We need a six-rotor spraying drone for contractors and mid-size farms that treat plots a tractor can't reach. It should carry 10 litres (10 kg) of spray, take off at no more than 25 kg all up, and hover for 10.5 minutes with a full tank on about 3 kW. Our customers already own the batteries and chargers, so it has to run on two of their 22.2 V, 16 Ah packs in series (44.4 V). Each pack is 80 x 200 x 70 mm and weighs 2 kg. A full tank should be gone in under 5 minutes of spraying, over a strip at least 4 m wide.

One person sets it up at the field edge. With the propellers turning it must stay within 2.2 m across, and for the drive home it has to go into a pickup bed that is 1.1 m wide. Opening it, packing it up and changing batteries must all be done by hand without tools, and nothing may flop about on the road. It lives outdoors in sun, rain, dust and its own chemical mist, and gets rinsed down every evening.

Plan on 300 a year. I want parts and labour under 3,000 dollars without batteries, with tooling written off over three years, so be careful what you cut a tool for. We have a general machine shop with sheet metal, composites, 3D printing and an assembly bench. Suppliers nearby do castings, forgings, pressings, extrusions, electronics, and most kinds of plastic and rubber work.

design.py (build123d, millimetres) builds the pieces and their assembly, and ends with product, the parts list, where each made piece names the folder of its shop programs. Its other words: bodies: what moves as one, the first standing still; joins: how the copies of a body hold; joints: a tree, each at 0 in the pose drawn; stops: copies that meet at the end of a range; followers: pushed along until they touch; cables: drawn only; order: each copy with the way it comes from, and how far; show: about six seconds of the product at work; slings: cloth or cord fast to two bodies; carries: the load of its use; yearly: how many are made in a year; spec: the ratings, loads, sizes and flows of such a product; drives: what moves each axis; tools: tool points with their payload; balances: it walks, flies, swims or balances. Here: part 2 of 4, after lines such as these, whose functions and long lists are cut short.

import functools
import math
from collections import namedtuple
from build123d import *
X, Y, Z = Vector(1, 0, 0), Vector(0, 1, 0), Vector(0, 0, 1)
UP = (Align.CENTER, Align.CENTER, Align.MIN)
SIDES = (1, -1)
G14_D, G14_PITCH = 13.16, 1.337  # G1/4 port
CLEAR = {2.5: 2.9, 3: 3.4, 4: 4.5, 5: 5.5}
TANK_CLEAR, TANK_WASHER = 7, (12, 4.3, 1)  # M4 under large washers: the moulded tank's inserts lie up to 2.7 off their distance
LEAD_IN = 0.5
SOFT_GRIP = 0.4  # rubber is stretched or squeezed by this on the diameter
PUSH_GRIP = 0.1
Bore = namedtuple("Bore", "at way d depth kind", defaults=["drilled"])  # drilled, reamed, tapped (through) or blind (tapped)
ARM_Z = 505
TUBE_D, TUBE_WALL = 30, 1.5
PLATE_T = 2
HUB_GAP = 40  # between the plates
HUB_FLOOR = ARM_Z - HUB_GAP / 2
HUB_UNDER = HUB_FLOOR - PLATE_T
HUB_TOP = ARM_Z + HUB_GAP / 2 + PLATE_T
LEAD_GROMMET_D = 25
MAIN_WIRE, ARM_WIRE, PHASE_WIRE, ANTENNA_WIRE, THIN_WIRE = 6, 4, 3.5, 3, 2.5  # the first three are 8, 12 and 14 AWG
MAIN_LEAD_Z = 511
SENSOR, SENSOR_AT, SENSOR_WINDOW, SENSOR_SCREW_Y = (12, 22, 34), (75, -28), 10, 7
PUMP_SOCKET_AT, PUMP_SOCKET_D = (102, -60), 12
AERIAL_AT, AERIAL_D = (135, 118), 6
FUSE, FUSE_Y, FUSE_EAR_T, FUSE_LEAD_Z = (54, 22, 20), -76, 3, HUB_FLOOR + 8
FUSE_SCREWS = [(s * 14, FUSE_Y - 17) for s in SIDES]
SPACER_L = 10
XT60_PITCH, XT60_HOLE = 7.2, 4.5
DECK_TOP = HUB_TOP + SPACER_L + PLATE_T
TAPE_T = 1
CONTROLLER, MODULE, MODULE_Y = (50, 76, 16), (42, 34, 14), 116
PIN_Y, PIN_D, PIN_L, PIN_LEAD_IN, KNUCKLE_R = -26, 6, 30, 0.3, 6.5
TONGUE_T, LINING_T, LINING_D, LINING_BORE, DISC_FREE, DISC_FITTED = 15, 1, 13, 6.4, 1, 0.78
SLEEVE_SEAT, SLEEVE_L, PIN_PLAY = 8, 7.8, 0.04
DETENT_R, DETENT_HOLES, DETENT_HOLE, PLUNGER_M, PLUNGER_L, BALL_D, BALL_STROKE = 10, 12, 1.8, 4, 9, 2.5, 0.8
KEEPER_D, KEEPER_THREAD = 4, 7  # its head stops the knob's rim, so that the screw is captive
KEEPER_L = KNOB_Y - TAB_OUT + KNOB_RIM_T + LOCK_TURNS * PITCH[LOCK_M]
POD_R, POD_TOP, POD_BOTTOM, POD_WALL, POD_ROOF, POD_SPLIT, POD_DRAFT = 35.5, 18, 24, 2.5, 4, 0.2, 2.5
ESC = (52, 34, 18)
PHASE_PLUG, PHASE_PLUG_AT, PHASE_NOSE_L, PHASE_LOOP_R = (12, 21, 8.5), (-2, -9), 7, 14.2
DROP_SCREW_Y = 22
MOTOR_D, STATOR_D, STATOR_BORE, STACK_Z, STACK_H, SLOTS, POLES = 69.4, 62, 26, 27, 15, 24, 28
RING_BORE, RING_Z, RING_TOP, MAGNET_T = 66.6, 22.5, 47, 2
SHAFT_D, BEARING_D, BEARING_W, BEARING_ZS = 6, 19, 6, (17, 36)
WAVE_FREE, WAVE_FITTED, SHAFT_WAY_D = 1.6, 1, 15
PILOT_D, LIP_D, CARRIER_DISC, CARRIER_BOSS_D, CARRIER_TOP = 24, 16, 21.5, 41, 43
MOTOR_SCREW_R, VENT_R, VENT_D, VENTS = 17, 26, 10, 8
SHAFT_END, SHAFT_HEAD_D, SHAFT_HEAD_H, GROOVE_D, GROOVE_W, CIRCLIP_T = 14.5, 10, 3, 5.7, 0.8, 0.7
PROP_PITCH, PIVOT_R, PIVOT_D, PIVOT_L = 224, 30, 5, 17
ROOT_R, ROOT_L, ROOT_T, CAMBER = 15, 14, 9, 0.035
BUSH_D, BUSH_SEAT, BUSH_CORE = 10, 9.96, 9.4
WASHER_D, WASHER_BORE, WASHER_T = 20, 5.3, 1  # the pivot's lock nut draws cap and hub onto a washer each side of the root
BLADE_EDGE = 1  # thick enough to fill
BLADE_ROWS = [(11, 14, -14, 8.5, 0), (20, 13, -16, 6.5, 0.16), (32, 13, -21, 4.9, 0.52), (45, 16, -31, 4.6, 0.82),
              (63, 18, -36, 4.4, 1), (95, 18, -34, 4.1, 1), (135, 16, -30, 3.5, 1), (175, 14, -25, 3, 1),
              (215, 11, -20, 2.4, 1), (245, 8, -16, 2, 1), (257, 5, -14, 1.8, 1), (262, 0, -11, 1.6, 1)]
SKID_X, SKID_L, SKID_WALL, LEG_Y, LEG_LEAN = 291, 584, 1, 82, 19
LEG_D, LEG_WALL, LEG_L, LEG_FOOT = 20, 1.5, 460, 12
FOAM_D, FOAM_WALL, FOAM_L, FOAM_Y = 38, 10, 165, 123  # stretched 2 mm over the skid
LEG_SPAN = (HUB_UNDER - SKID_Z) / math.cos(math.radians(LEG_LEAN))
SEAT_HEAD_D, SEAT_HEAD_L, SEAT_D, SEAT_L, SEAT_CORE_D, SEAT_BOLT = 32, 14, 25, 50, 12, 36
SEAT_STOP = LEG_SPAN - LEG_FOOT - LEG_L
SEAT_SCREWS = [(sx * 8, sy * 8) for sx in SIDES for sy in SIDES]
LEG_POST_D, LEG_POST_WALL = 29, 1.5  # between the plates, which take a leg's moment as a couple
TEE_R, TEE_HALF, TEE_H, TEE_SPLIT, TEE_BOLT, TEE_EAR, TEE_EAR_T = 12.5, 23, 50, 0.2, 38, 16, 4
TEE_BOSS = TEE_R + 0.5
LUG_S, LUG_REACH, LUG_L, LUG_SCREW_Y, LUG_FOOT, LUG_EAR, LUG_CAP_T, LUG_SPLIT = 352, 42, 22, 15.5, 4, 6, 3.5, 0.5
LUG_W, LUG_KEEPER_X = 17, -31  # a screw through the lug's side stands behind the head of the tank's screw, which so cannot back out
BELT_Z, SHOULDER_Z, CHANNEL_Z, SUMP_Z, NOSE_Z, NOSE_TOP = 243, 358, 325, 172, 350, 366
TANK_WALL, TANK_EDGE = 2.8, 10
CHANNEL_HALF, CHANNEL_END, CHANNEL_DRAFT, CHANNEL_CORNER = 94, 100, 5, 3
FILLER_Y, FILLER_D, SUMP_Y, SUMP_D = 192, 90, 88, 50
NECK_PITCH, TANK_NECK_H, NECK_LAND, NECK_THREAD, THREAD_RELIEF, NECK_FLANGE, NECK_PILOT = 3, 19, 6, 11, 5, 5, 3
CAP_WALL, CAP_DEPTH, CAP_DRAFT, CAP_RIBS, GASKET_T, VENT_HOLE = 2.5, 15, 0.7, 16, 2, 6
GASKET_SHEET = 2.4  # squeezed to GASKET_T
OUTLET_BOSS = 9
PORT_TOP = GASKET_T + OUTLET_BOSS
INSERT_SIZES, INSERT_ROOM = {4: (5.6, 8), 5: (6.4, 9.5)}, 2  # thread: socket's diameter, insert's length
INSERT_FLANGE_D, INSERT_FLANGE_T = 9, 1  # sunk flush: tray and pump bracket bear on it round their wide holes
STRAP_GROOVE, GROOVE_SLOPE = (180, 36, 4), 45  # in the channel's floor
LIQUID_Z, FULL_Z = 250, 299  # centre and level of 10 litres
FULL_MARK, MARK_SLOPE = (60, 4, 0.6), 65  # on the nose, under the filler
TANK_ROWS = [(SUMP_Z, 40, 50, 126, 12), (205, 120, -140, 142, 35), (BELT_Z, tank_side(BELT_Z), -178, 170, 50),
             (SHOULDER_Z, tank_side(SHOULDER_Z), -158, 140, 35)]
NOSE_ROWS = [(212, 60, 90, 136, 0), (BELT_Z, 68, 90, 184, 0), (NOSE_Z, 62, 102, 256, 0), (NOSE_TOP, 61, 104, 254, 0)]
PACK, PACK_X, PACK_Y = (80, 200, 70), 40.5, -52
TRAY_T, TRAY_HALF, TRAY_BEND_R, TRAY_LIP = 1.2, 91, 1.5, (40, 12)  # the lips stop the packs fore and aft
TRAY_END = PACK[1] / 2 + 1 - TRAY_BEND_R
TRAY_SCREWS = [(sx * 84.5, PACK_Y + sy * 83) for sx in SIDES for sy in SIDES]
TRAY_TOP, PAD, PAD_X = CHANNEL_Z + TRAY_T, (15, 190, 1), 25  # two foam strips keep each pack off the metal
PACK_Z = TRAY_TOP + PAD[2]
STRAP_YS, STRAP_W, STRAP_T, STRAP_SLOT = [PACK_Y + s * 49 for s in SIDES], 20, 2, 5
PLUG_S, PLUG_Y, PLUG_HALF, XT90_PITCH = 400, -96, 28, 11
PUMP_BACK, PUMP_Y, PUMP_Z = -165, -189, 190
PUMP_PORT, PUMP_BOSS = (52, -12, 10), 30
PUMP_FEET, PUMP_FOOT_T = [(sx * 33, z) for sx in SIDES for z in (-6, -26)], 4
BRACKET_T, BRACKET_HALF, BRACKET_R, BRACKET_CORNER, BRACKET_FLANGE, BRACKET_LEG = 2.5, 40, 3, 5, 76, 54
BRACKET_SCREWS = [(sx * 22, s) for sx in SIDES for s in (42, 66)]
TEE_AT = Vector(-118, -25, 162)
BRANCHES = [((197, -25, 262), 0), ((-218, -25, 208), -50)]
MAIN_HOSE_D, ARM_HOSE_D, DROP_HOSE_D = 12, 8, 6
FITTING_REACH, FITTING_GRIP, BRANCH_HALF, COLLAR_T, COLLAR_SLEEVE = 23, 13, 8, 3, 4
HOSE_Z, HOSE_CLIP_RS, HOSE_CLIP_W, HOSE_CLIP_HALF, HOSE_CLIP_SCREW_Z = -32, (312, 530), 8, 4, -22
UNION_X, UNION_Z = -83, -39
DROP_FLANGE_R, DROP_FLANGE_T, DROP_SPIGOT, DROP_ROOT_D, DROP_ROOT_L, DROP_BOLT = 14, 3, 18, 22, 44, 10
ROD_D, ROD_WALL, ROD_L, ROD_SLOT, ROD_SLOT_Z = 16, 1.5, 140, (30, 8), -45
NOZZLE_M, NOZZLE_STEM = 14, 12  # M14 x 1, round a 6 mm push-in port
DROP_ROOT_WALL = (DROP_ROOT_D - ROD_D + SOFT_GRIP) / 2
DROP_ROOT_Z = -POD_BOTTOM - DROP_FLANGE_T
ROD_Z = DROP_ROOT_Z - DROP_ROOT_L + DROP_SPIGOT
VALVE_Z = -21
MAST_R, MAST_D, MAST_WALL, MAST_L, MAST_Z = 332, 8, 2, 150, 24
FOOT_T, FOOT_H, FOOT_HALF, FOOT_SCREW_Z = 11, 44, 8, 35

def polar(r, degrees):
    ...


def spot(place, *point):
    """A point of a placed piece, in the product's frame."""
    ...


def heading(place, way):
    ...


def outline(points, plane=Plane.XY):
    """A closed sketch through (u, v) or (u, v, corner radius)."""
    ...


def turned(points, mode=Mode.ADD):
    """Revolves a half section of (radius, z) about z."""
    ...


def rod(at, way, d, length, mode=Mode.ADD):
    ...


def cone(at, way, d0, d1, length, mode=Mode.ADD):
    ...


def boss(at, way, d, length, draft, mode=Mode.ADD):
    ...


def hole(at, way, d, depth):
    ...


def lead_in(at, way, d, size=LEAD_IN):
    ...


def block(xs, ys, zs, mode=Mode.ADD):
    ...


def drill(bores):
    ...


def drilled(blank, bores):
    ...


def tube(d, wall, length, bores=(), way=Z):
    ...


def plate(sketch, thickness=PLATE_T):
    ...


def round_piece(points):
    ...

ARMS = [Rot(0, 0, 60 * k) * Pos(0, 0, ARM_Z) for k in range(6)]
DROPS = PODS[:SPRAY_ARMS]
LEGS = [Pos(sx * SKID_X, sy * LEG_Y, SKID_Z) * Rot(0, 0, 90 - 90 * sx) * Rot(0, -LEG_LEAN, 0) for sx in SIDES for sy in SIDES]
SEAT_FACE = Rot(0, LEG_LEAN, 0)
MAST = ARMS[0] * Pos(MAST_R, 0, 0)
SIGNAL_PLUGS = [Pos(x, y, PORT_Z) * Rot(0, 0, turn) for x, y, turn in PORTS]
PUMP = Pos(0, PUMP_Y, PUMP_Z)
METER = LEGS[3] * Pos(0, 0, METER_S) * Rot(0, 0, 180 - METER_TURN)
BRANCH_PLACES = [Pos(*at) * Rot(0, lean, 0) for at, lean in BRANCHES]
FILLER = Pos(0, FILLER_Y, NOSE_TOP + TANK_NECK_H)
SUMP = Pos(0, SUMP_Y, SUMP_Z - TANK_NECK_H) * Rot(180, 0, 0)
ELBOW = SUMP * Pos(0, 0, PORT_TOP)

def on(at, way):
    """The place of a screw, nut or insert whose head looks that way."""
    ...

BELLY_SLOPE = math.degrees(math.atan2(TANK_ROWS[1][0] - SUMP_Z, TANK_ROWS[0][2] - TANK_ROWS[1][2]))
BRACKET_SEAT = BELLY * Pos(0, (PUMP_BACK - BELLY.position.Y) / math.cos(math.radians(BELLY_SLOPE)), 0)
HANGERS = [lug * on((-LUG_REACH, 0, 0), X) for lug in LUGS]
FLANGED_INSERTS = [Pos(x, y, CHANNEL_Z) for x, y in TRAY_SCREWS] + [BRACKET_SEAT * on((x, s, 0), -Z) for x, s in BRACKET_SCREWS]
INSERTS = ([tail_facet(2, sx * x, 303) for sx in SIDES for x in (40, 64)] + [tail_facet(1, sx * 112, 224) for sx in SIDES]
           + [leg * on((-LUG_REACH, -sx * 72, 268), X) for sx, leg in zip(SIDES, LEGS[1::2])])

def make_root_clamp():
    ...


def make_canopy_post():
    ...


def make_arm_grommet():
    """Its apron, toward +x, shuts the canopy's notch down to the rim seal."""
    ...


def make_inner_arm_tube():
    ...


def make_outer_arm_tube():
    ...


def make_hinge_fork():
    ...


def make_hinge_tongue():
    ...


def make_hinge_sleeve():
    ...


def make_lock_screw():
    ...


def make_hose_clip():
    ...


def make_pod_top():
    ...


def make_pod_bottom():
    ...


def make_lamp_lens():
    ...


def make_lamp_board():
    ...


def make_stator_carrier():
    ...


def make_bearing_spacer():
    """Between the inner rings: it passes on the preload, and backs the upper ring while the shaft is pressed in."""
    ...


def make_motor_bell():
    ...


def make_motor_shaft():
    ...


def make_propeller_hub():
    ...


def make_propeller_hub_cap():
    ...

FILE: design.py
def blade_slope(row):
    return row[4] * PROP_PITCH / (2 * math.pi * (row[0] + PIVOT_R))


def blade_mean_line(row, along):
    """(y, z) of the cambered mean line, from the trailing edge (-1) to the leading edge (1), which lies high and toward +y."""
    _, lead, trail, _, share = row
    y = (lead + trail) / 2 + (lead - trail) / 2 * along
    return y, blade_slope(row) * y + CAMBER * share * (lead - trail) * (1 - along ** 2)


def blade_section(row):
    points = []
    for k in range(24):
        along, across = polar(1, 15 * k - 90)
        rise = (row[3] - BLADE_EDGE) / 2.1 * across * (1 + 0.4 * along) + BLADE_EDGE / 2 * math.tanh(6 * across)
        points.append(Vector(row[0], *blade_mean_line(row, along)) + Z * rise)
    return Face(Wire([Edge.make_spline(points, periodic=True, parameters=list(range(25)))]))


@functools.cache
def blade_moulding(hand):
    """Anticlockwise (hand 1) or clockwise, with the bush's seat cored small."""
    with BuildPart() as piece:
        loft([blade_section(row) for row in BLADE_ROWS])
        with BuildSketch():
            Circle(ROOT_R)
            Rectangle(ROOT_L, 2 * ROOT_R, align=(Align.MIN, Align.CENTER))
            split(bisect_by=Plane.YZ.offset(0.3 - ROOT_R))  # a flat for the gate
        extrude(amount=ROOT_T / 2, both=True, taper=3)
        hole((0, 0, -ROOT_T), Z, BUSH_CORE, 2 * ROOT_T)
        if hand < 0:
            mirror(about=Plane.XZ, mode=Mode.REPLACE)
    return piece.part


BUSH_BORE = Bore((0, 0, ROOT_T / 2), -Z, BUSH_SEAT, ROOT_T + 2, "reamed")


def propeller_blade(hand):
    moulding = blade_moulding(hand)
    with BuildPart() as piece:
        add(moulding)
        drill([BUSH_BORE])
        lead_in(BUSH_BORE.at, -Z, BUSH_SEAT)
    return piece.part


def make_propeller_blade_ccw():
    return propeller_blade(1)


def make_propeller_blade_cw():
    return propeller_blade(-1)


# Landing gear
SEAT_BORES = [Bore((SEAT_D / 2, 0, -SEAT_BOLT), -X, CLEAR[3], SEAT_D + 1)]
SEAT_OUTSIDE = [(SEAT_D / 2 - LEAD_IN, -SEAT_L), (SEAT_D / 2, LEAD_IN - SEAT_L), (SEAT_D / 2, -SEAT_HEAD_L - 6), (SEAT_HEAD_D / 2, -SEAT_HEAD_L), (SEAT_HEAD_D / 2, 6)]
SEAT_INSIDE = [(LEG_D / 2 + 0.05 + LEAD_IN, -SEAT_L), (LEG_D / 2 + 0.05, LEAD_IN - SEAT_L), (LEG_D / 2 + 0.05, -SEAT_STOP), (SEAT_CORE_D / 2, -SEAT_STOP), (SEAT_CORE_D / 2, 6)]
SEAT_THREAD = 7


def make_leg_seat():
    with BuildPart() as piece:
        turned(SEAT_OUTSIDE + SEAT_INSIDE[::-1])
        split(bisect_by=Plane(SEAT_FACE), keep=Keep.BOTTOM)
        drill(SEAT_BORES + [Bore(spot(SEAT_FACE, x, y, 0), heading(SEAT_FACE, -Z), 3, SEAT_THREAD, "blind") for x, y in SEAT_SCREWS])
    return piece.part


def make_leg_post():
    return tube(LEG_POST_D, LEG_POST_WALL, HUB_GAP)


LEG_BORES = [Bore((LEG_D / 2, 0, s - LEG_FOOT), -X, CLEAR[3], LEG_D + 1) for s in (TEE_BOLT, LEG_SPAN - SEAT_BOLT)]


def make_landing_leg():
    return tube(LEG_D, LEG_WALL, LEG_L, LEG_BORES)


SKID_BORES = [Bore((LEG_D / 2, 0, SKID_L / 2 + s * LEG_Y), -X, CLEAR[3], LEG_D + 1) for s in SIDES]


def make_skid():
    return tube(LEG_D, SKID_WALL, SKID_L, SKID_BORES)


def make_foam_sleeve():
    return tube(FOAM_D, FOAM_WALL, FOAM_L)


TEE_HOLES = [(0, y, TEE_BOSS) for y in (0, TEE_BOLT)] + [(s * TEE_EAR, TEE_EAR, TEE_EAR_T) for s in SIDES]


def tee_skin():
    """Half a tee: the skid lies along x, the leg along y."""
    face = Plane.XY.offset(TEE_SPLIT)
    with BuildPart() as skin:
        rod((-TEE_HALF - 1, 0, 0), X, 2 * TEE_R + 0.4, 2 * TEE_HALF + 2)
        rod((0, 0, 0), Y, 2 * TEE_R, TEE_H + 1)
        revolve(outline([(0, TEE_H - 7), (TEE_R, TEE_H - 7), (TEE_R + 1.2, TEE_H - 5), (TEE_R + 1.2, TEE_H + 1), (0, TEE_H + 1)]), Axis.Y)
        extrude(outline([(-21, 0), (21, 0), (21, 19, 4), (10, 30), (-10, 30), (-21, 19, 4)], face), TEE_EAR_T - TEE_SPLIT, dir=Z, taper=2)
        for y in (0, TEE_BOLT):
            boss((0, y, TEE_BOSS), -Z, 8, 4, -5)
        extrude(outline([(-TEE_HALF, -20), (TEE_HALF, -20), (TEE_HALF, TEE_H), (-TEE_HALF, TEE_H)], face), 20, dir=Z, taper=3, mode=Mode.INTERSECT)
    return skin.part


def make_skid_tee_half():
    skin = tee_skin()
    with BuildPart() as piece:
        add(skin)
        hole((-TEE_HALF, 0, 0), X, LEG_D, 2 * TEE_HALF)
        hole((0, LEG_FOOT, 0), Y, LEG_D, TEE_H)
        cone((0, LEG_FOOT, 0), -Y, LEG_D, LEG_D - 2, LEG_FOOT, Mode.SUBTRACT)
        for x, y, top in TEE_HOLES:
            hole((x, y, 0), Z, CLEAR[3], top)
    return piece.part


def lug_sketch(cap):
    """Section of the saddle that carries the tank on a leg, or of its cap."""
    foot, wide = -LUG_REACH, LUG_SCREW_Y + 4
    with BuildSketch() as sketch:
        Circle(LEG_D / 2 + 2.5)
        RectangleRounded(2 * (LUG_CAP_T if cap else LUG_EAR), 2 * wide, 1)
        if not cap:
            with Locations((foot / 2, 0)):
                RectangleRounded(-foot, LUG_W, 1.5)
            with Locations((foot + LUG_FOOT, 0)):
                RectangleRounded(25, 12, 1.5, align=(Align.MIN, Align.CENTER), mode=Mode.SUBTRACT)
        Circle(LEG_D / 2, mode=Mode.SUBTRACT)
        with Locations((LUG_SPLIT if cap else -LUG_SPLIT, 0)):
            Rectangle(LEG_D, 3 * wide, align=(Align.MAX if cap else Align.MIN, Align.CENTER), mode=Mode.SUBTRACT)
    return sketch.sketch


LUG_BORES = [Bore((-LUG_SPLIT, s * LUG_SCREW_Y, 0), -X, 3, LUG_EAR, "tapped") for s in SIDES] + [
    Bore((2 - LEG_D / 2, 0, 0), -X, 9.5, 7), Bore((-LUG_REACH, 0, 0), X, CLEAR[5], LUG_FOOT + 1)] + [
    Bore((LUG_KEEPER_X, s * LUG_W / 2, 0), Y * -s, 3, 3, "tapped") for s in SIDES]
LUG_CAP_BORES = [Bore((LUG_CAP_T, s * LUG_SCREW_Y, 0), -X, CLEAR[3], LUG_CAP_T + 1) for s in SIDES]


def make_tank_lug():
    with BuildPart() as piece:
        extrude(lug_sketch(cap=False), LUG_L / 2, both=True)
        drill(LUG_BORES)
    return piece.part


def make_lug_cap():
    with BuildPart() as piece:
        extrude(lug_sketch(cap=True), LUG_L / 2, both=True)
        drill(LUG_CAP_BORES)
    return piece.part


# Tank
def faceted(rows):
    with BuildPart() as body:
        loft([outline([(-w, tail), (w, tail), *([(w, front - c), (w - c, front), (c - w, front), (-w, front - c)] if c else [(w, front), (-w, front)])],
                      Plane.XY.offset(z)) for z, w, tail, front, c in rows], ruled=True)
    return body.part


def shrunk(body, by):
    """A convex faceted body with every face moved inward."""
    planes = [Plane(origin=face.center() - face.normal_at() * by, z_dir=face.normal_at()) for face in body.faces()]
    with BuildPart() as core:
        with Locations(body.center()):
            Box(600, 600, 600)
        for plane in planes:
            split(bisect_by=plane, keep=Keep.BOTTOM)
    return core.part


def creases(body):
    normals = {}
    for face in body.faces():
        for edge in face.edges().filter_by(lambda edge: edge.length > 0.001):
            normals.setdefault(edge, []).append(face.normal_at(edge @ 0.5))
    return [edge for edge, pair in normals.items() if pair[0].get_angle(pair[-1]) > 2]


@functools.cache
def tank_body(wall):
    """The tank as a solid, that much inside its skin: hull, battery channel and filler nose."""
    hull, nose = shrunk(faceted(TANK_ROWS), TANK_EDGE), shrunk(faceted(NOSE_ROWS), TANK_EDGE)
    floor, half, flare = CHANNEL_Z - TANK_EDGE, CHANNEL_HALF + TANK_EDGE - 0.5, 60 * math.tan(math.radians(CHANNEL_DRAFT))
    with BuildPart() as channel:
        loft([outline([(-half - f, -200), (half + f, -200), (half + f, CHANNEL_END + TANK_EDGE + f), (-half - f, CHANNEL_END + TANK_EDGE + f)], Plane.XY.offset(z))
              for z, f in ((floor, 0), (floor + 60, flare))], ruled=True)
        mouths = channel.faces().sort_by(Axis.Y)[0].edges() + channel.faces().sort_by(Axis.Z)[-1].edges()
        fillet([edge for edge in channel.edges() if edge not in mouths], TANK_EDGE + CHANNEL_CORNER)
    with BuildPart() as body:
        add(hull)
        add(channel.part, mode=Mode.SUBTRACT)
        add(nose)
        offset(amount=TANK_EDGE - wall, kind=Kind.ARC)
        if wall:
            fillet(creases(body.part), wall)
    return body.part


NECK_BORES = [Bore(spot(at, 0, 0, -TANK_NECK_H), heading(at, -Z), d - 2 * NECK_PILOT, 2 * TANK_WALL) for at, d in ((FILLER, FILLER_D), (SUMP, SUMP_D))]
SOCKETS = [(at, 5, False) for at in HANGERS] + [(at, 4, True) for at in FLANGED_INSERTS] + [(at, 4, False) for at in INSERTS]  # place, thread, flanged


def socket_core(m, wall, flanged):
    """The pin that forms an insert's socket, or that with the tank's wall grown over it."""
    r, depth = INSERT_SIZES[m][0] / 2 + wall, INSERT_SIZES[m][1] + INSERT_ROOM + wall
    if wall:
        return round_piece([(0, -1), (r + wall, -1), (r + wall, -wall), (r, -wall, wall / 2), (r, -depth, wall), (0, -depth)])
    mouth = -INSERT_FLANGE_T if flanged else 0
    recess = [(INSERT_FLANGE_D / 2 + INSERT_FLANGE_T, 0), (INSERT_FLANGE_D / 2, mouth)] if flanged else []
    return round_piece([(0, 0), *recess, (r + LEAD_IN, mouth), (r, mouth - LEAD_IN), (r, -depth), (0, -depth)])


def strap_groove(wall):
    length, width, depth = STRAP_GROOVE
    grown = 2 * wall / math.cos(math.radians(GROOVE_SLOPE))
    with BuildPart() as groove:
        with BuildSketch(-Plane.XY):
            Rectangle(length + grown, width + grown)
        extrude(amount=depth + wall, taper=GROOVE_SLOPE)
    return groove.part


def full_mark():
    (z0, _, _, y0, _), (z1, _, _, y1, _) = NOSE_ROWS[1:3]
    with BuildPart() as mark:
        with BuildSketch(Plane(origin=(0, y0 + (y1 - y0) * (FULL_Z - z0) / (z1 - z0), FULL_Z), x_dir=X, z_dir=(0, z1 - z0, y0 - y1))):
            Rectangle(*FULL_MARK[:2])
        extrude(amount=FULL_MARK[2], taper=MARK_SLOPE)
    return mark.part


def tank_shape(wall):
    """The tank's body with its strap grooves and the blind sockets of its inserts: no hole for a screw passes the wall."""
    body, groove, mark = tank_body(wall), strap_groove(wall), full_mark()
    hollows = [Pos(0, y, CHANNEL_Z) * groove for y in STRAP_YS] + [at * socket_core(m, wall, flanged) for at, m, flanged in SOCKETS]
    with BuildPart() as shape:
        add(body)
        add(hollows, mode=Mode.SUBTRACT)
        if not wall:
            add(mark)
    return shape.part


def make_tank():
    skin, room = tank_shape(0), tank_shape(TANK_WALL)
    with BuildPart() as piece:
        add(skin)
        add(room, mode=Mode.SUBTRACT)
        drill(NECK_BORES)
    return piece.part


NECK_SHOULDER, NECK_FOOT, THREAD_DEPTH = -NECK_THREAD - THREAD_RELIEF, -TANK_NECK_H - TANK_WALL, 2


def neck_profile(d):
    r = d / 2
    return [(r - 1.5, 0), (r, -1.5), (r, NECK_SHOULDER), (r + NECK_FLANGE, NECK_SHOULDER), (r + NECK_FLANGE, -TANK_NECK_H),
            (r - NECK_PILOT, -TANK_NECK_H), (r - NECK_PILOT, NECK_FOOT)]


def tank_neck(d):
    """A threaded neck that is spin-welded into the tank; its rim lies at z = 0."""
    root = d / 2 - THREAD_DEPTH
    with BuildPart() as piece:
        turned(neck_profile(d) + [(d / 2 - NECK_LAND, NECK_FOOT), (d / 2 - NECK_LAND, 0)])
        turned([(root, NECK_SHOULDER), (d, NECK_SHOULDER), (d, -NECK_THREAD), (root, -NECK_THREAD)], Mode.SUBTRACT)
    return piece.part


def make_filler_neck():
    return tank_neck(FILLER_D)


def make_sump_neck():
    return tank_neck(SUMP_D)


CAP_TOP = GASKET_T + CAP_WALL
CAP_RIM = GASKET_T - CAP_DEPTH


def cap_skin(d, port):
    """A screw cap's outside with its grip ribs; the neck's end lies at z = 0."""
    with BuildPart() as skin:
        turned([(0, CAP_RIM), (d / 2 + CAP_WALL + 0.3, CAP_RIM), (d / 2 + CAP_WALL - 0.2, CAP_TOP, 2), (0, CAP_TOP)])
        for k in range(CAP_RIBS):
            boss((*polar(d / 2 + CAP_WALL - 0.6, 360 / CAP_RIBS * (k + 0.5)), CAP_RIM), Z, 4.5, CAP_DEPTH, 1.5)
        if port:
            boss((0, 0, CAP_TOP), Z, G14_D + 8, PORT_TOP - CAP_TOP, 2)
    return skin.part


def cap_moulding(d, port):
    """As it leaves the mould, with stock for its threads."""
    skin = cap_skin(d, port)
    with BuildPart() as piece:
        add(skin)
        boss((0, 0, GASKET_T), -Z, d - 2 * THREAD_DEPTH, CAP_DEPTH, -CAP_DRAFT, Mode.SUBTRACT)
        hole((0, 0, 0), Z, d - 2 * NECK_LAND, GASKET_T + 0.4)  # leaves a raised land for the gasket
        if port:
            boss((0, 0, PORT_TOP), -Z, G14_D - 2, OUTLET_BOSS, -CAP_DRAFT, Mode.SUBTRACT)
        else:
            hole((0, 0, 0), Z, VENT_HOLE, CAP_TOP)
    return piece.part


def screw_cap(d, port):
    return drilled(cap_moulding(d, port), [Bore((0, 0, CAP_RIM), Z, d, CAP_DEPTH)] + [OUTLET_PORT] * port)


OUTLET_PORT = Bore((0, 0, PORT_TOP), -Z, G14_D, OUTLET_BOSS, "tapped")


def make_filler_cap():
    return screw_cap(FILLER_D, port=False)


def make_outlet_cap():
    return screw_cap(SUMP_D, port=True)


def make_filler_gasket():
    return tube(FILLER_D + SOFT_GRIP, NECK_LAND, GASKET_SHEET)


def make_outlet_gasket():
    return tube(SUMP_D + SOFT_GRIP, NECK_LAND, GASKET_SHEET)


BRACKET_PUMP_HOLES = [(x, BRACKET_SEAT.position.Z - PUMP_Z - z) for x, z in PUMP_FEET]


def make_pump_bracket():
    """An upright leg for the pump and a flange that follows the tank's belly; the origin is their outer corner."""
    flange = Rot(-BELLY_SLOPE, 0, 0)
    tip, under = spot(flange, 0, BRACKET_FLANGE, 0), spot(flange, 0, BRACKET_FLANGE, -BRACKET_T)
    crook = -BRACKET_T * math.tan(math.radians(45 + BELLY_SLOPE / 2))
    with BuildPart() as piece:
        extrude(outline([(0, -BRACKET_LEG), (BRACKET_T, -BRACKET_LEG), (BRACKET_T, crook, BRACKET_R), (under.Y, under.Z), (tip.Y, tip.Z),
                         (0, 0, BRACKET_R + BRACKET_T)], Plane.YZ), BRACKET_HALF, both=True)
        fillet([e for e in piece.edges() if abs(e.length - BRACKET_T) < 0.01], BRACKET_CORNER)
        for x, down in BRACKET_PUMP_HOLES:
            hole((x, 0, -down), Y, CLEAR[4], BRACKET_T)
        for x, s in BRACKET_SCREWS:
            hole(spot(flange, x, s, 0), heading(flange, -Z), TANK_CLEAR, BRACKET_T)
    return piece.part


STRAP_X = PACK_X + PACK[0] / 2


def tray_floor():
    with BuildSketch() as sketch:
        RectangleRounded(2 * TRAY_HALF, 2 * TRAY_END, 8)
        with Locations([(x, y - PACK_Y) for x, y in TRAY_SCREWS]):
            Circle(TANK_CLEAR / 2, mode=Mode.SUBTRACT)
        with Locations([(s * (STRAP_X + STRAP_SLOT / 2), y - PACK_Y) for s in SIDES for y in STRAP_YS]):
            SlotCenterToCenter(STRAP_W, STRAP_SLOT, rotation=90, mode=Mode.SUBTRACT)
        for s in SIDES:
            with Locations([(s * 38, 24 * k) for k in range(-3, 4)]):
                SlotOverall(60, 8, rotation=s * 30, mode=Mode.SUBTRACT)
    return sketch.sketch


def make_battery_tray():
    (width, high), outer = TRAY_LIP, TRAY_BEND_R + TRAY_T
    with BuildPart() as piece:
        with BuildSketch(Plane.YZ.offset(PACK_X)):
            with Locations((TRAY_END, outer)):
                Circle(outer)
                Circle(TRAY_BEND_R, mode=Mode.SUBTRACT)
                Rectangle(outer, outer, align=(Align.MIN, Align.MAX), mode=Mode.INTERSECT)
            with Locations((TRAY_END + TRAY_BEND_R, outer)):
                Rectangle(TRAY_T, high - outer, align=Align.MIN)
        extrude(amount=width / 2, both=True)
        mirror(about=Plane.YZ)
        mirror(about=Plane.XZ)
        extrude(tray_floor(), TRAY_T, dir=Z)
    return piece.part


# Drop nozzles
DROP_MOUNT_BORES = [Bore((ROD_D / 2, 0, -DROP_BOLT), -X, CLEAR[3], ROD_D + 1)]
DROP_ROOT_BORES = [Bore((DROP_ROOT_D / 2, 0, -z), -X, CLEAR[3], DROP_ROOT_D + 1) for z in (DROP_BOLT, DROP_ROOT_L - DROP_BOLT)]
ROD_BORES = [Bore((ROD_D / 2, 0, DROP_BOLT - DROP_SPIGOT), -X, CLEAR[3], ROD_D + 1), Bore((0, 0, -ROD_L), Z, NOZZLE_M, NOZZLE_STEM + 2, "blind")]


def drop_mount_moulding():
    with BuildPart() as piece:
        with BuildSketch(Plane(origin=(0, 0, DROP_FLANGE_T), x_dir=X, z_dir=-Z)):
            Circle(DROP_FLANGE_R)
            SlotCenterToCenter(2 * DROP_SCREW_Y, 12, rotation=90)
        extrude(amount=DROP_FLANGE_T)
        boss((0, 0, 0), -Z, ROD_D, DROP_SPIGOT, 0.5)
        boss((0, 0, DROP_FLANGE_T), -Z, ROD_D - 5, DROP_FLANGE_T + DROP_SPIGOT, 0.6, Mode.SUBTRACT)
        for s in SIDES:
            hole((0, s * DROP_SCREW_Y, 0), Z, CLEAR[3], DROP_FLANGE_T)
    return piece.part


def make_drop_mount():
    return drilled(drop_mount_moulding(), DROP_MOUNT_BORES)


def make_drop_root():
    return tube(DROP_ROOT_D, DROP_ROOT_WALL, DROP_ROOT_L, DROP_ROOT_BORES, -Z)


def make_drop_rod():
    stock = tube(ROD_D, ROD_WALL, ROD_L, ROD_BORES, -Z)
    with BuildPart() as piece:
        add(stock)
        with BuildSketch(Plane.YZ):
            with Locations((0, ROD_SLOT_Z)):
                SlotOverall(*ROD_SLOT, rotation=90)  # the hose goes in here
        extrude(amount=-ROD_D, mode=Mode.SUBTRACT)
    return piece.part


# Standard parts
def hexagon(z, across, height, mode=Mode.ADD):
    extrude(outline([polar(across / math.sqrt(3), 60 * k) for k in range(6)], Plane.XY.offset(z)), height, dir=Z, mode=mode)


@functools.cache
def cap_screw(m, length):
    """ISO 4762."""
    head, key = {3: (5.5, 2.5), 4: (7, 3), 5: (8.5, 4)}[m]
    with BuildPart() as piece:
        turned([(0, -length), (0.38 * m, -length), (m / 2, 0.12 * m - length), (m / 2, 0), (head / 2, 0), (head / 2, 0.9 * m), (0.45 * head, m), (0, m)])
        hexagon(0.45 * m, key, m, Mode.SUBTRACT)
    return piece.part


@functools.cache
def button_screw(m, length):
    """ISO 7380."""
    with BuildPart() as piece:
        turned([(0, -length), (0.38 * m, -length), (m / 2, 0.12 * m - length), (m / 2, 0), (0.95 * m, 0), (0.95 * m, 0.1 * m),
                (0.75 * m, 0.35 * m), (0.42 * m, 0.55 * m), (0, 0.55 * m)])
        hexagon(0.2 * m, 0.62 * m, m, Mode.SUBTRACT)
    return piece.part


def shoulder_screw(d, length, m, thread, neck, head, high):
    with BuildPart() as piece:
        turned([(0, -thread), (m / 2, -thread), (m / 2, -neck), (0.38 * m, -neck), (0.38 * m, 0), (d / 2, 0), (d / 2, length),
                (head / 2, length), (head / 2, length + high, 0.4), (0, length + high)])
        hexagon(length + high / 2, d / 2, high, Mode.SUBTRACT)
    return piece.part


@functools.cache
def lock_nut(m):
    """ISO 10511."""
    across, body, high = {3: (5.5, 2.4, 4), 4: (7, 3.2, 5), 5: (8, 4.7, 6.2)}[m]
    with BuildPart() as piece:
        hexagon(0, across, body)
        cone((0, 0, body), Z, 0.94 * across, 0.8 * across, high - body)
        hole((0, 0, 0), Z, m, high)
    return piece.part


def thin_nut(m, across, high):
    with BuildPart() as piece:
        hexagon(0, across, high)
        hole((0, 0, 0), Z, m, high)
    return piece.part


def make_set_screw():
    with BuildPart() as piece:
        turned([(0, -4), (1.15, -4), (1.5, -3.65), (1.5, 0), (0, 0)])
        hexagon(-1.5, 1.5, 2, Mode.SUBTRACT)
    return piece.part


def make_circlip():
    """DIN 471 6 x 0.7."""
    with BuildSketch() as sketch:
        with Locations((0, 0.25)):
            Circle(GROOVE_D / 2 + 1.05)
        RectangleRounded(6.3, GROOVE_D / 2 + 2.5, 1, align=(Align.CENTER, Align.MAX))
        Circle(GROOVE_D / 2, mode=Mode.SUBTRACT)
        Rectangle(1.5, 10, align=(Align.CENTER, Align.MAX), mode=Mode.SUBTRACT)
        with Locations([(s * 1.9, -3.9) for s in SIDES]):
            Circle(0.6, mode=Mode.SUBTRACT)
    return plate(sketch.sketch, CIRCLIP_T)


def make_disc_spring():
    """DIN 2093 A 12.5, unloaded."""
    return round_piece([(6.25, 0), (6.25, 0.7), (3.1, DISC_FREE), (3.1, DISC_FREE - 0.7)])


def make_wave_spring():
    """For a 626 bearing: 18.6 x 15.3 x 0.25, three waves. It is drawn as fitted, with its crests 0.2 into the ring that they press on."""
    rise = (WAVE_FITTED + 0.2 - 0.25) / 2
    rims = [Edge.make_spline([(*polar(d / 2, a), rise + polar(rise, 3 * a)[0]) for a in range(0, 360, 10)], periodic=True) for d in (15.3, 18.6)]
    with BuildPart() as piece:
        extrude(Face.make_surface_from_curves(*rims), 0.25, dir=Z)
    return piece.part


def make_ball_plunger():
    r, room = PLUNGER_M / 2, BALL_D / 2 + 0.05
    with BuildPart() as piece:
        turned([(0, -PLUNGER_L), (r - 0.3, -PLUNGER_L), (r, 0.3 - PLUNGER_L), (r, -0.3), (r - 0.3, 0), (room - 0.08, 0), (room, -0.3), (room, -5), (0, -5)])
        block((-r, r), (-0.3, 0.3), (-0.5, 0), Mode.SUBTRACT)  # it is driven by a pin key from the nose
    return piece.part


def make_detent_ball():
    with BuildPart() as piece:
        with Locations((0, 0, BALL_STROKE - BALL_D / 2)):
            Sphere(BALL_D / 2)
    return piece.part


def tank_insert(m, flanged=False):
    """Its knurl, 0.5 over the socket's diameter, isn't drawn"""
    r, length = (INSERT_SIZES[m][0] + PUSH_GRIP) / 2, INSERT_SIZES[m][1]
    head = [(r, -INSERT_FLANGE_T), (INSERT_FLANGE_D / 2, -INSERT_FLANGE_T), (INSERT_FLANGE_D / 2, 0)] if flanged else [(r, 0)]
    return round_piece([(m / 2, -length), (r - 0.3, -length), (r, 1 - length), *head, (m / 2, 0)])


def lead_grommet(*leads):
    """Its membrane is pierced for each (place, diameter), and grips the lead."""
    r = LEAD_GROMMET_D / 2
    blank = round_piece([(0, 0), (r - 3, 0), (r - 3, 2, 0.5), (r + 3, 2, 0.8), (r + 3, 0), (r, 0), (r, -PLATE_T), (r + 0.8, -PLATE_T), (r - 0.8, -PLATE_T - 3),
                         (r - 3, -PLATE_T - 3, 0.5), (r - 3, -PLATE_T), (0, -PLATE_T)])
    return drilled(blank, [Bore((*at, 0), -Z, d, PLATE_T) for at, d in leads])


def make_phase_bush():
    r, top = (VENT_D + SOFT_GRIP) / 2, POD_ROOF + CARRIER_DISC - POD_TOP
    return round_piece([(4, -1), (r + 0.4, -1), (r + 0.4, 0), (r, 0), (r, top, 0.5), (4, top)])


def make_skid_plug():
    r = (LEG_D + SOFT_GRIP) / 2 - SKID_WALL
    return round_piece([(0, 1), (r - 2, 1), (r - 2, -11), (r, -11, 1), (r, 0), (LEG_D / 2, 0), (LEG_D / 2, 4, 2.5), (0, 4)])


def make_tube_plug():
    """Shuts an arm tube's hub end; its membrane is pierced for the power pair and the throttle lead, and grips them."""
    r, rim = (TUBE_D + SOFT_GRIP) / 2 - TUBE_WALL, TUBE_D / 2 - 0.5
    blank = round_piece([(0, 5), (10.5, 5), (10.5, -1.5), (rim, -1.5), (rim, 0), (r, 0), (r, 8, 1), (0, 8)])
    return drilled(blank, [Bore((x, y, 8), -Z, d, 3) for x, y, d in ((0, 5.5, ARM_WIRE), (0, -5.5, ARM_WIRE), (-5, 6, THIN_WIRE))])


def make_breather():
    r = (VENT_HOLE + SOFT_GRIP) / 2
    return round_piece([(0.75, -6), (r - 0.7, -6), (r + 0.6, -CAP_WALL), (r, -CAP_WALL), (r, 0), (9, 0), (9, 4, 2), (0.75, 4)])


# Bought units
def make_stator_stack():
    with BuildPart() as piece:
        with BuildSketch(Plane.XY.offset(STACK_Z)):
            Circle(CARRIER_BOSS_D / 2)
            with PolarLocations(26, SLOTS):
                Rectangle(12, 2.6)
            with PolarLocations(STATOR_D / 2, SLOTS):
                Rectangle(2.6, 6.4)  # tooth tips
            Circle(STATOR_D / 2, mode=Mode.INTERSECT)
            Circle(STATOR_BORE / 2, mode=Mode.SUBTRACT)
        extrude(amount=STACK_H)
    return piece.part


def make_stator_windings():
    with BuildPart() as piece:
        with Locations((0, 0, STACK_Z + STACK_H / 2)), PolarLocations(25.7, SLOTS):
            Box(7.4, 5.4, STACK_H + 4)
            Box(8, 2.6, STACK_H, mode=Mode.SUBTRACT)
        turned([(23, STACK_Z - 3), (28.5, STACK_Z - 3), (28.5, STACK_Z - 1), (23, STACK_Z - 1)])  # the phases' links
    return piece.part


def make_magnet_ring():
    with BuildPart() as piece:
        with Locations((0, 0, STACK_Z)), PolarLocations(RING_BORE / 2 - MAGNET_T, POLES):
            Box(MAGNET_T + 0.3, 5.8, STACK_H, align=(Align.MIN, Align.CENTER, Align.MIN))
        turned([(RING_BORE / 2, RING_Z), (MOTOR_D / 2, RING_Z), (MOTOR_D / 2, RING_TOP), (RING_BORE / 2, RING_TOP)])
    return piece.part


def case(size, corner, edge=1):
    with BuildPart() as piece:
        with BuildSketch():
            RectangleRounded(size[0], size[1], corner)
        extrude(amount=size[2])
        if edge:
            fillet(piece.edges().group_by(Axis.Z)[-1], edge)
    return piece.part


def make_flight_controller():
    housing = case(CONTROLLER, 3, 1.5)
    with BuildPart() as piece:
        add(housing)
        with Locations([Pos(0, 0, -DECK_TOP - TAPE_T) * plug for plug in SIGNAL_PLUGS]):
            Box(8, 8, 4, mode=Mode.SUBTRACT)
            Box(8, 2, 3, align=UP, mode=Mode.SUBTRACT)  # keyway
    return piece.part


def make_fuse_holder():
    housing = case(FUSE, 3, 1.5)
    with BuildPart() as piece:
        add(housing)
        for x, y in FUSE_SCREWS:
            with BuildSketch():
                SlotCenterPoint((x, -FUSE[1] / 2), (x, y - FUSE_Y), 9)
            extrude(amount=FUSE_EAR_T)
            hole((x, y - FUSE_Y, 0), Z, CLEAR[3], FUSE_EAR_T)
    return piece.part


def make_current_sensor():
    housing = case(SENSOR, 2)
    return drilled(housing, [Bore((SENSOR[0] / 2, 0, MAIN_LEAD_Z - HUB_FLOOR), -X, SENSOR_WINDOW, SENSOR[0])] + [Bore((0, s * SENSOR_SCREW_Y, 0), Z, 3, 8) for s in SIDES])


def phase_nose(grow, plane):
    """The MR60's nose, with two cut corners as its key."""
    w, h = PHASE_PLUG[1] / 2 - 1 + grow, PHASE_PLUG[2] - 1
    return outline([(-w, 1), (w, 1), (w, h - 2), (w - 2, h), (2 - w, h), (-w, h - 2)], plane)


def make_motor_controller():
    housing, mouth = case(ESC, 4), (*PHASE_PLUG_AT, ESC[2])
    with BuildPart() as piece:
        add(housing)
        with Locations(mouth):
            Box(*PHASE_PLUG, align=(Align.MAX, Align.CENTER, Align.MIN))
        extrude(phase_nose(0, Plane(origin=mouth, x_dir=Y, z_dir=X)), PHASE_NOSE_L, dir=-X, mode=Mode.SUBTRACT)
    return piece.part


def make_phase_plug():
    with BuildPart() as piece:
        Box(*PHASE_PLUG, align=(Align.MIN, Align.CENTER, Align.MIN))
        extrude(phase_nose(PUSH_GRIP / 2, Plane.YZ), PHASE_NOSE_L, dir=-X)
    return piece.part


def make_signal_plug():
    with BuildPart() as piece:
        Box(8, 8 + PUSH_GRIP, 4)
        Box(8, 2, 3, align=UP)
    return piece.part

def keyed(z, inset):
    """The XT60's outline, with two cut corners as its key."""
    w, l = 4.1 - inset, 7.9 - inset
    return outline([(-w, l), (w, l), (w, 2.2 - l), (w - 2.2, -l), (2.2 - w, -l), (-w, 2.2 - l)], Plane.XY.offset(z))


def make_arm_socket():
    with BuildPart() as piece:
        extrude(keyed(0, 0), 8, dir=Z)
        extrude(keyed(8, 0.9), 7, dir=Z)
        for s in SIDES:
            rod((0, s * XT60_PITCH / 2, 0), -Z, XT60_HOLE - 0.2, 4)
    return piece.part


def make_arm_plug():
    with BuildPart() as piece:
        extrude(keyed(8, 0), 14, dir=Z)
        extrude(keyed(8, 0.9 + PUSH_GRIP / 2), 7, dir=Z, mode=Mode.SUBTRACT)
    return piece.part


def make_pump_socket():
    r = PUMP_SOCKET_D / 2
    return round_piece([(0, 9), (r, 9), (r, 0), (9, 0), (9, -9, 1), (4, -9), (4, -1), (0, -1)])


def make_pump_plug():
    r = 4 + PUSH_GRIP / 2
    return round_piece([(0, -2), (r, -2), (r, -9), (6, -9), (6, -20), (3, -26), (0, -26)])


def make_whip_aerial():
    way = Vector(1, 0, -0.92).normalized()
    with BuildPart() as piece:
        rod((0, 0, 9), -Z, AERIAL_D, 9)
        rod((0, 0, 0), -Z, 11, 12)
        with Locations((0, 0, -12)):
            Sphere(6.5)
        cone((0, 0, -12), way, 10, 4, 205)
    return piece.part


def make_antenna_base():
    with BuildPart() as piece:
        turned([(0, 0), (MAST_D / 2 + 0.05, 0), (MAST_D / 2 + 0.05, -12), (FOOT_HALF, -12), (FOOT_HALF, -3), (20, -2), (25, 4), (0, 4)])
        hole((0, -FOOT_HALF, -8), Y, 3, 5)
    return piece.part


def make_antenna_dome():
    return round_piece([(0, 4), (33, 4, 2), (33, 13, 5), (16, 17, 30), (0, 17)])


def make_battery_pack():
    with BuildPart() as piece:
        Box(*PACK, align=UP)
        fillet(piece.edges(), 5)
    return piece.part


def make_balance_plug():
    """Seven ways, on its short sleeved lead from the pack's tail."""
    with BuildPart() as piece:
        block((-13, 13), (-20, -12), (-11, 11))
        fillet(piece.edges(), 1)
        rod((0, 0, 0), -Y, 7, 13)
        for k in range(-3, 4):
            hole((3 * k, -16, -11), Z, 1.6, 5)
    return piece.part


def make_main_plug(side):
    """Half of an XT90 pair along y: the pack's (side -1) goes into the hub's."""
    with BuildPart() as piece:
        block((-6, 6), (0, side * 11), (-12, 12))
        chamfer(piece.edges().filter_by(Axis.Y).group_by(Axis.Z)[0], 3)
        half, mode = (4, Mode.SUBTRACT) if side > 0 else (4 + PUSH_GRIP / 2, Mode.ADD)
        block((-half, half), (0, 8), (-8, 10), mode)
    return piece.part


def make_plug_sheath():
    with BuildPart() as piece:
        loft([outline([(sx * w, sz * h, 3) for sx, sz in ((1, 1), (-1, 1), (-1, -1), (1, -1))], Plane.XZ.offset(-y)) for y, w, h in ((11, 6, 12), (PLUG_HALF, 4.5, 10))])
    return piece.part


def make_battery_strap():
    with BuildPart() as piece:
        for grow, mode in ((STRAP_T, Mode.ADD), (0, Mode.SUBTRACT)):
            x, low, high = STRAP_X + grow, CHANNEL_Z - grow, PACK_Z + PACK[2] + grow
            extrude(outline([(-x, low), (x, low), (x, high, 5 + grow), (-x, high, 5 + grow)], Plane.XZ), STRAP_W / 2, both=True, mode=mode)
        block((-30, 30), (-STRAP_W / 2, STRAP_W / 2), (high + STRAP_T, high + 2 * STRAP_T))  # hook and loop
    return piece.part


def hose_port(at, way, d):
    """A push-in port's mouth, looking that way: the seats of the hose and of the release collar."""
    hole(at, -way, d - PUSH_GRIP, FITTING_GRIP - COLLAR_T)
    hole(at, -way, d + 2 - PUSH_GRIP, COLLAR_SLEEVE)


PUMP_MOUTHS = [(Vector(s * PUMP_BOSS, *PUMP_PORT[1:]), X * s) for s in SIDES]
CONNECTOR_L = PUMP_PORT[0] - PUMP_BOSS - COLLAR_T
PUMP_HEAD_SCREWS, PUMP_RIB_Y = [(sx * 15, z) for sx in SIDES for z in (-22, 0, 22)], 29


def make_pump_body():
    """Motor can below, crankcase and valve head above; the ports lie across."""
    back, (reach, port_y, port_z) = PUMP_BACK - PUMP_Y, PUMP_PORT
    with BuildPart() as piece:
        with BuildSketch(Plane.XZ.offset(-back)):
            RectangleRounded(52, 68, 12)
        extrude(amount=back + 22)
        with BuildSketch(Plane.XZ.offset(22)):
            RectangleRounded(44, 60, 9)
        extrude(amount=5)
        rod((0, -25, -20), Z, 12, 44)
        turned([(0, -34), (22, -34), (22, -61), (21.4, -61), (21.4, -62), (22.6, -62), (22.6, -72, 3), (0, -72)])  # the can, and its end cap behind a seam
        for x, z in PUMP_HEAD_SCREWS:
            with BuildSketch(Plane.XZ.offset(22)):
                SlotCenterPoint((1.2 * x, z), (x, z), 9)  # a rib from each screw's boss to the head's edge
            extrude(amount=PUMP_RIB_Y - 22)
        for x, z in PUMP_FEET:
            with BuildSketch(Plane.XZ.offset(-back)):
                SlotCenterPoint((0.7 * x, z), (x, z), 12)
            extrude(amount=PUMP_FOOT_T)
            hole((x, back, z), -Y, CLEAR[4], PUMP_FOOT_T)
        rod(PUMP_MOUTHS[1][0], X, 19, 2 * PUMP_BOSS)
        hole((-reach, port_y, port_z), X, 8, 2 * reach)
        for at, way in PUMP_MOUTHS:
            hole(at, -way, G14_D, OUTLET_BOSS)
        for x, z in PUMP_HEAD_SCREWS:
            hole((x, -PUMP_RIB_Y, z), Y, 3, 10)
        turned([(0, -72), (3.03, -72), (3.03, -64.1), (17.5, -64.1), (17.5, -39.9), (3.03, -39.9), (3.03, -20), (11, -20), (11, -8), (0, -8)], Mode.SUBTRACT)
    return piece.part


def make_pump_rotor():
    with BuildPart() as piece:
        rod((0, 0, -71.5), Z, 6, 62)
        rod((0, 0, -64), Z, 34, 24)
        rod((1.5, 0, -18), Z, 17, 7)  # the eccentric that works the diaphragm
    return piece.part


METER_Y, METER_PORTS = -LEG_D / 2 - 12, (9, -9)
METER_REACH = 34


def make_flow_meter():
    """A turbine chamber with both ports on one side, on a saddle for the leg."""
    with BuildPart() as piece:
        rod((0, -LEG_D / 2 - 2, 0), -Y, 40, 21)
        fillet(piece.edges().filter_by(GeomType.CIRCLE), 2)
        block((-6, 6), (-LEG_D / 2 - 3, -8), (-28, 28))
        hole((0, 0, -28), Z, LEG_D, 56)
        for z in METER_PORTS:
            rod((0, METER_Y, z), X, 16, METER_REACH)
        for z in METER_PORTS:
            hole((0, METER_Y, z), X, 8, METER_REACH)
            hole((METER_REACH, METER_Y, z), -X, MAIN_HOSE_D - PUSH_GRIP, FITTING_GRIP)
        hole((0, METER_Y + 6, 0), -Y, 30, 12)
    return piece.part


def make_meter_tie():
    with BuildPart() as piece:
        for grow, mode in ((1.3, Mode.ADD), (0, Mode.SUBTRACT)):
            r, back = LEG_D / 2 + grow, -LEG_D / 2 - 3 - grow
            with BuildSketch():
                with BuildLine():
                    arc = CenterArc((0, 0), r, -19, 218)
                    Polyline(arc @ 1, (-6 - grow, back), (6 + grow, back), arc @ 0)
                make_face()
            extrude(amount=2.4, both=True, mode=mode)
        block((-4, 4), (LEG_D / 2 + 0.4, LEG_D / 2 + 5.6), (-3.9, 3.9))
    return piece.part


def push_in(ports, web=None):
    """A push-in fitting's body; each port is (start of its passage, way, hose diameter)."""
    with BuildPart() as piece:
        if web:
            rod(*web, 16, 2 * BRANCH_HALF + 14)
        for at, way, d in ports:
            rod(at, way, d + 3, FITTING_REACH - COLLAR_T)
            rod(Vector(at) + way * 9, way, d + 7, FITTING_REACH - COLLAR_T - 9)
        if web:
            hole(Vector(web[0]) + web[1] * 4, web[1], 6, 2 * BRANCH_HALF + 6)
        for at, way, d in ports:
            hole(at, way, 0.6 * d, FITTING_REACH)
            hose_port(Vector(at) + way * (FITTING_REACH - COLLAR_T), way, d)
    return piece.part


TEE_PORTS = [((0, 0, 0), X, ARM_HOSE_D), ((0, 0, 0), -X, ARM_HOSE_D), ((0, 0, 0), -Y, MAIN_HOSE_D)]
BRANCH_PORTS = [((0, -BRANCH_HALF, 0), Z, ARM_HOSE_D), ((0, BRANCH_HALF, 0), Z, ARM_HOSE_D), ((0, 0, 0), -Z, ARM_HOSE_D)]
UNION_PORTS = [((0, 0, 0), -X, ARM_HOSE_D), ((0, 0, 0), X, DROP_HOSE_D)]
UNIONS = [pod * Pos(UNION_X, 0, UNION_Z) for pod in DROPS]
ELBOW_H, ELBOW_REACH = 17.5, 30


def collar(d, rim=3.5):
    r = d / 2
    return round_piece([(r, -COLLAR_SLEEVE), (r + 1, -COLLAR_SLEEVE), (r + 1, 0), (r + rim, 0), (r + rim, COLLAR_T), (r, COLLAR_T)])


def collars(places, ports):
    return [place * on(Vector(at) + way * (FITTING_REACH - COLLAR_T), way) for place in places for at, way, _ in ports]


def make_hose_connector():
    with BuildPart() as piece:
        rod((0, 0, -7), Z, G14_D, 7)
        hexagon(0, 17, 5.5)
        rod((0, 0, 5.5), Z, 20, CONNECTOR_L - 5.5)
        hole((0, 0, -7), Z, 8, CONNECTOR_L + 7)
        hose_port((0, 0, CONNECTOR_L), Z, MAIN_HOSE_D)
    return piece.part


def make_outlet_elbow():
    with BuildPart() as piece:
        rod((0, 0, -7), Z, G14_D, 7)
        hexagon(0, 16, 5.5)
        turned([(0, 5.5), (7.5, 5.5), (7.5, ELBOW_H), (0, ELBOW_H)])
        rod((-9, 0, ELBOW_H), X, 21, ELBOW_REACH - COLLAR_T + 9)
        hole((0, 0, -7), Z, 8, ELBOW_H + 7)
        hole((-5, 0, ELBOW_H), X, 8.4, ELBOW_REACH)
        hose_port((ELBOW_REACH - COLLAR_T, 0, ELBOW_H), X, MAIN_HOSE_D)
    return piece.part


def hose(d, corners, radius):
    """Polyurethane hose as it is laid."""
    with BuildPart() as piece:
        with BuildLine() as line:
            FilletPolyline(*corners, radius=radius)
        with BuildSketch(Plane(origin=corners[0], z_dir=Vector(corners[1]) - Vector(corners[0]))):
            Circle(d / 2)
            Circle(d / 3, mode=Mode.SUBTRACT)
        sweep(path=line.wire())
    return piece.part


HOSE_STOP = FITTING_REACH - FITTING_GRIP


def make_suction_hose():
    start, end = spot(ELBOW, ELBOW_REACH - FITTING_GRIP, 0, ELBOW_H), spot(PUMP, *PUMP_PORT) - X * FITTING_GRIP
    return hose(MAIN_HOSE_D, [start, start + X * 90, end + X * 119, end], 55)


def make_pressure_hose():
    start = spot(PUMP, FITTING_GRIP - PUMP_PORT[0], *PUMP_PORT[1:])
    return hose(MAIN_HOSE_D, [start, start - X * 50, *(spot(METER, x, METER_Y, METER_PORTS[0]) for x in (85, METER_REACH - FITTING_GRIP))], 50)


def make_meter_hose():
    return hose(MAIN_HOSE_D, [*(spot(METER, x, METER_Y, METER_PORTS[1]) for x in (METER_REACH - FITTING_GRIP, 55)), TEE_AT - Y * 115, TEE_AT - Y * HOSE_STOP], 40)


def make_right_feed_hose():
    return hose(ARM_HOSE_D, [TEE_AT + X * HOSE_STOP, TEE_AT + X * 195, spot(BRANCH_PLACES[0], 0, 0, -48), spot(BRANCH_PLACES[0], 0, 0, -HOSE_STOP)], 32)


def make_left_feed_hose():
    return hose(ARM_HOSE_D, [TEE_AT - X * HOSE_STOP, spot(BRANCH_PLACES[1], 0, 0, (TEE_AT.Z - BRANCHES[1][0][2]) / heading(BRANCH_PLACES[1], Z).Z),
                             spot(BRANCH_PLACES[1], 0, 0, -HOSE_STOP)], 40)


# name, branch, its mouth, rise from it, corners on the way to the arm
HOSE_WAYS = [("Right", 0, -1, 120, [(250, 0, ARM_Z + HOSE_Z)]), ("Front right", 0, 1, 60, [(205, 115, 395), (*polar(245, 60), ARM_Z + HOSE_Z)]),
             ("Front left", 1, 1, 62, [(-215, 115, 385), (*polar(245, 120), ARM_Z + HOSE_Z)]), ("Left", 1, -1, 115, [(-280, 0, ARM_Z + HOSE_Z)])]
ARM_HOSES = [f"{way[0]} arm hose" for way in HOSE_WAYS]


def arm_hose(k):
    """From a branch along the arm to its union. It slides in its clips: the fold draws 45 mm out of its loop beside the tank."""
    _, side, mouth, rise, corners = HOSE_WAYS[k]
    start = [spot(BRANCH_PLACES[side], 0, mouth * BRANCH_HALF, z) for z in (HOSE_STOP, rise)]
    end = [spot(ARMS[k], HOSE_CLIP_RS[1] + 18, 0, HOSE_Z), spot(UNIONS[k], -35, 0, 0), spot(UNIONS[k], -HOSE_STOP, 0, 0)]
    return hose(ARM_HOSE_D, start + corners + end, 30)


def make_drop_hose():
    return hose(DROP_HOSE_D, [(UNION_X + HOSE_STOP, 0, UNION_Z), (-36, 0, UNION_Z), (0, 0, ROD_Z + ROD_SLOT_Z - 16), (0, 0, ROD_Z - ROD_L + 2)], 34)


def make_nozzle_body():
    """Its stem screws into the rod. The liquid goes out to the drip valve's diaphragm and back through its seat."""
    with BuildPart() as piece:
        r = NOZZLE_M / 2
        turned([(0, NOZZLE_STEM), (r - 0.8, NOZZLE_STEM), (r, NOZZLE_STEM - 0.8), (r, 0), (10.5, 0), (10.5, -6), (8.5, -8), (8.5, -32), (9.5, -32), (9.5, -44), (0, -44)])
        rod((0, 0, VALVE_Z), -X, 16, 10)
        rod((-10, 0, VALVE_Z), -X, 22, 8)
        hose_port((0, 0, NOZZLE_STEM), Z, DROP_HOSE_D)
        hole((0, 0, 2), -Z, 4, -1.5 - VALVE_Z)
        hole((0, 0, VALVE_Z + 5.2), -X, 3, 18)
        hole((0, 0, VALVE_Z), -X, 3, 18)
        hole((-17, 0, VALVE_Z), -X, 16, 1)
        hole((0, 0, VALVE_Z + 2), -Z, 4, 25)
        hole((0, 0, -44), Z, 11, 15)
    return piece.part


def make_drip_valve_cap():
    with BuildPart() as piece:
        turned([(11, -6), (13, -6), (13, 5, 1), (7, 5), (6.5, 18, 1.5), (0, 18), (0, 1), (11, 1)])
        for k in range(6):
            rod((*polar(13, 60 * k + 30), -6), Z, 3.6, 10)
    return piece.part


def make_nozzle_strainer():
    return round_piece([(3.5, -31), (5, -31), (5, -44), (7.5, -44), (7.5, -45), (3.5, -45)])


def make_fan_tip():
    with BuildPart() as piece:
        turned([(2.5, -45), (7.5, -45), (7.5, -47), (5, -47), (5, -55, 1.5), (0.5, -55), (0.5, -52.5), (2.5, -51)])
        extrude(outline([(0, -53), (1, -55.5), (-1, -55.5)], Plane.YZ), 6, both=True, mode=Mode.SUBTRACT)
    return piece.part


def make_nozzle_cap():
    with BuildPart() as piece:
        turned([(9.5, -36), (15.5, -36), (15.5, -47, 2), (9, -53, 1), (5, -53), (5, -47), (9.5, -47)])
        for s in SIDES:
            extrude(outline([(s * 13, -36), (s * 21, -37, 1), (s * 21, -46, 2), (s * 12, -48)], Plane.XZ), 1.5, both=True)  # wings
    return piece.part


PLANES = ((HUB_UNDER, -Z), (HUB_TOP, Z))
TEE_HALVES = [leg * Plane(origin=(0, 0, 0), x_dir=Y * s, z_dir=X * s).location for leg in LEGS for s in SIDES]
LEG_BOLTS = ((SEAT_D / 2, LEG_SPAN - SEAT_BOLT), (TEE_BOSS, TEE_BOLT), (TEE_BOSS, 0))
DROP_BOLT_ZS = (DROP_ROOT_Z - DROP_BOLT, DROP_ROOT_Z - DROP_ROOT_L + DROP_BOLT)
ANTENNA = MAST * Pos(0, 0, MAST_Z + MAST_L)
PACK_TAIL = PACK_Y - PACK[1] / 2

if __name__ == "__main__":
    root_clamp, canopy_post, arm_grommet, leg_post = make_root_clamp(), make_canopy_post(), make_arm_grommet(), make_leg_post()
    tube_plug = make_tube_plug()
    spacer, arm_socket, arm_plug, signal_plug = tube(6, 1.5, SPACER_L), make_arm_socket(), make_arm_plug(), make_signal_plug()
    module, module_tape, pack_pad = case(MODULE, 3), case((MODULE[0] - 4, MODULE[1] - 4, TAPE_T), 2, 0), case(PAD, 2, 0)
    inner_tube, outer_tube, fork, tongue = make_inner_arm_tube(), make_outer_arm_tube(), make_hinge_fork(), make_hinge_tongue()
    hinge_pin, lock_screw, hose_clip = shoulder_screw(PIN_D - PIN_PLAY, PIN_L, 5, 9.5, 2.4, 10, 4.5), make_lock_screw(), make_hose_clip()
    pod_top, pod_bottom, lens, lamp_board, controller = make_pod_top(), make_pod_bottom(), make_lamp_lens(), make_lamp_board(), make_motor_controller()
    carrier, bearing_spacer, bell, shaft, circlip = make_stator_carrier(), make_bearing_spacer(), make_motor_bell(), make_motor_shaft(), make_circlip()
    stack, windings, magnet_ring, phase_bush = make_stator_stack(), make_stator_windings(), make_magnet_ring(), make_phase_bush()
    inner_ring, outer_ring = tube(10.2, 2.1, BEARING_W), tube(BEARING_D, 4.1, BEARING_W)
    hub, hub_cap, blade_ccw, blade_cw = make_propeller_hub(), make_propeller_hub_cap(), make_propeller_blade_ccw(), make_propeller_blade_cw()
    blade_washer, blade_pivot = tube(WASHER_D, (WASHER_D - WASHER_BORE) / 2, WASHER_T), shoulder_screw(PIVOT_D - 0.02, PIVOT_L, 4, 8, 2, 9, 4)
    blade_bush, wave_spring, phase_plug = tube(BUSH_D, (BUSH_D - PIVOT_D - 0.02) / 2, ROOT_T), make_wave_spring(), make_phase_plug()
    leg_seat, leg, skid, foam, skid_plug, tee_half = make_leg_seat(), make_landing_leg(), make_skid(), make_foam_sleeve(), make_skid_plug(), make_skid_tee_half()
    lug, lug_cap, insert, hanger, strap, meter_tie = make_tank_lug(), make_lug_cap(), tank_insert(4), tank_insert(5), make_battery_strap(), make_meter_tie()
    tank_washer, flanged_insert = tube(TANK_WASHER[0], (TANK_WASHER[0] - TANK_WASHER[1]) / 2, TANK_WASHER[2]), tank_insert(4, flanged=True)
    hinge_spring, hinge_sleeve, lining = make_disc_spring(), make_hinge_sleeve(), tube(LINING_D, (LINING_D - LINING_BORE) / 2, LINING_T)
    plunger, detent_ball, keeper = make_ball_plunger(), make_detent_ball(), shoulder_screw(KEEPER_D, KEEPER_L, 3, KEEPER_THREAD, 1.5, 7, 3)
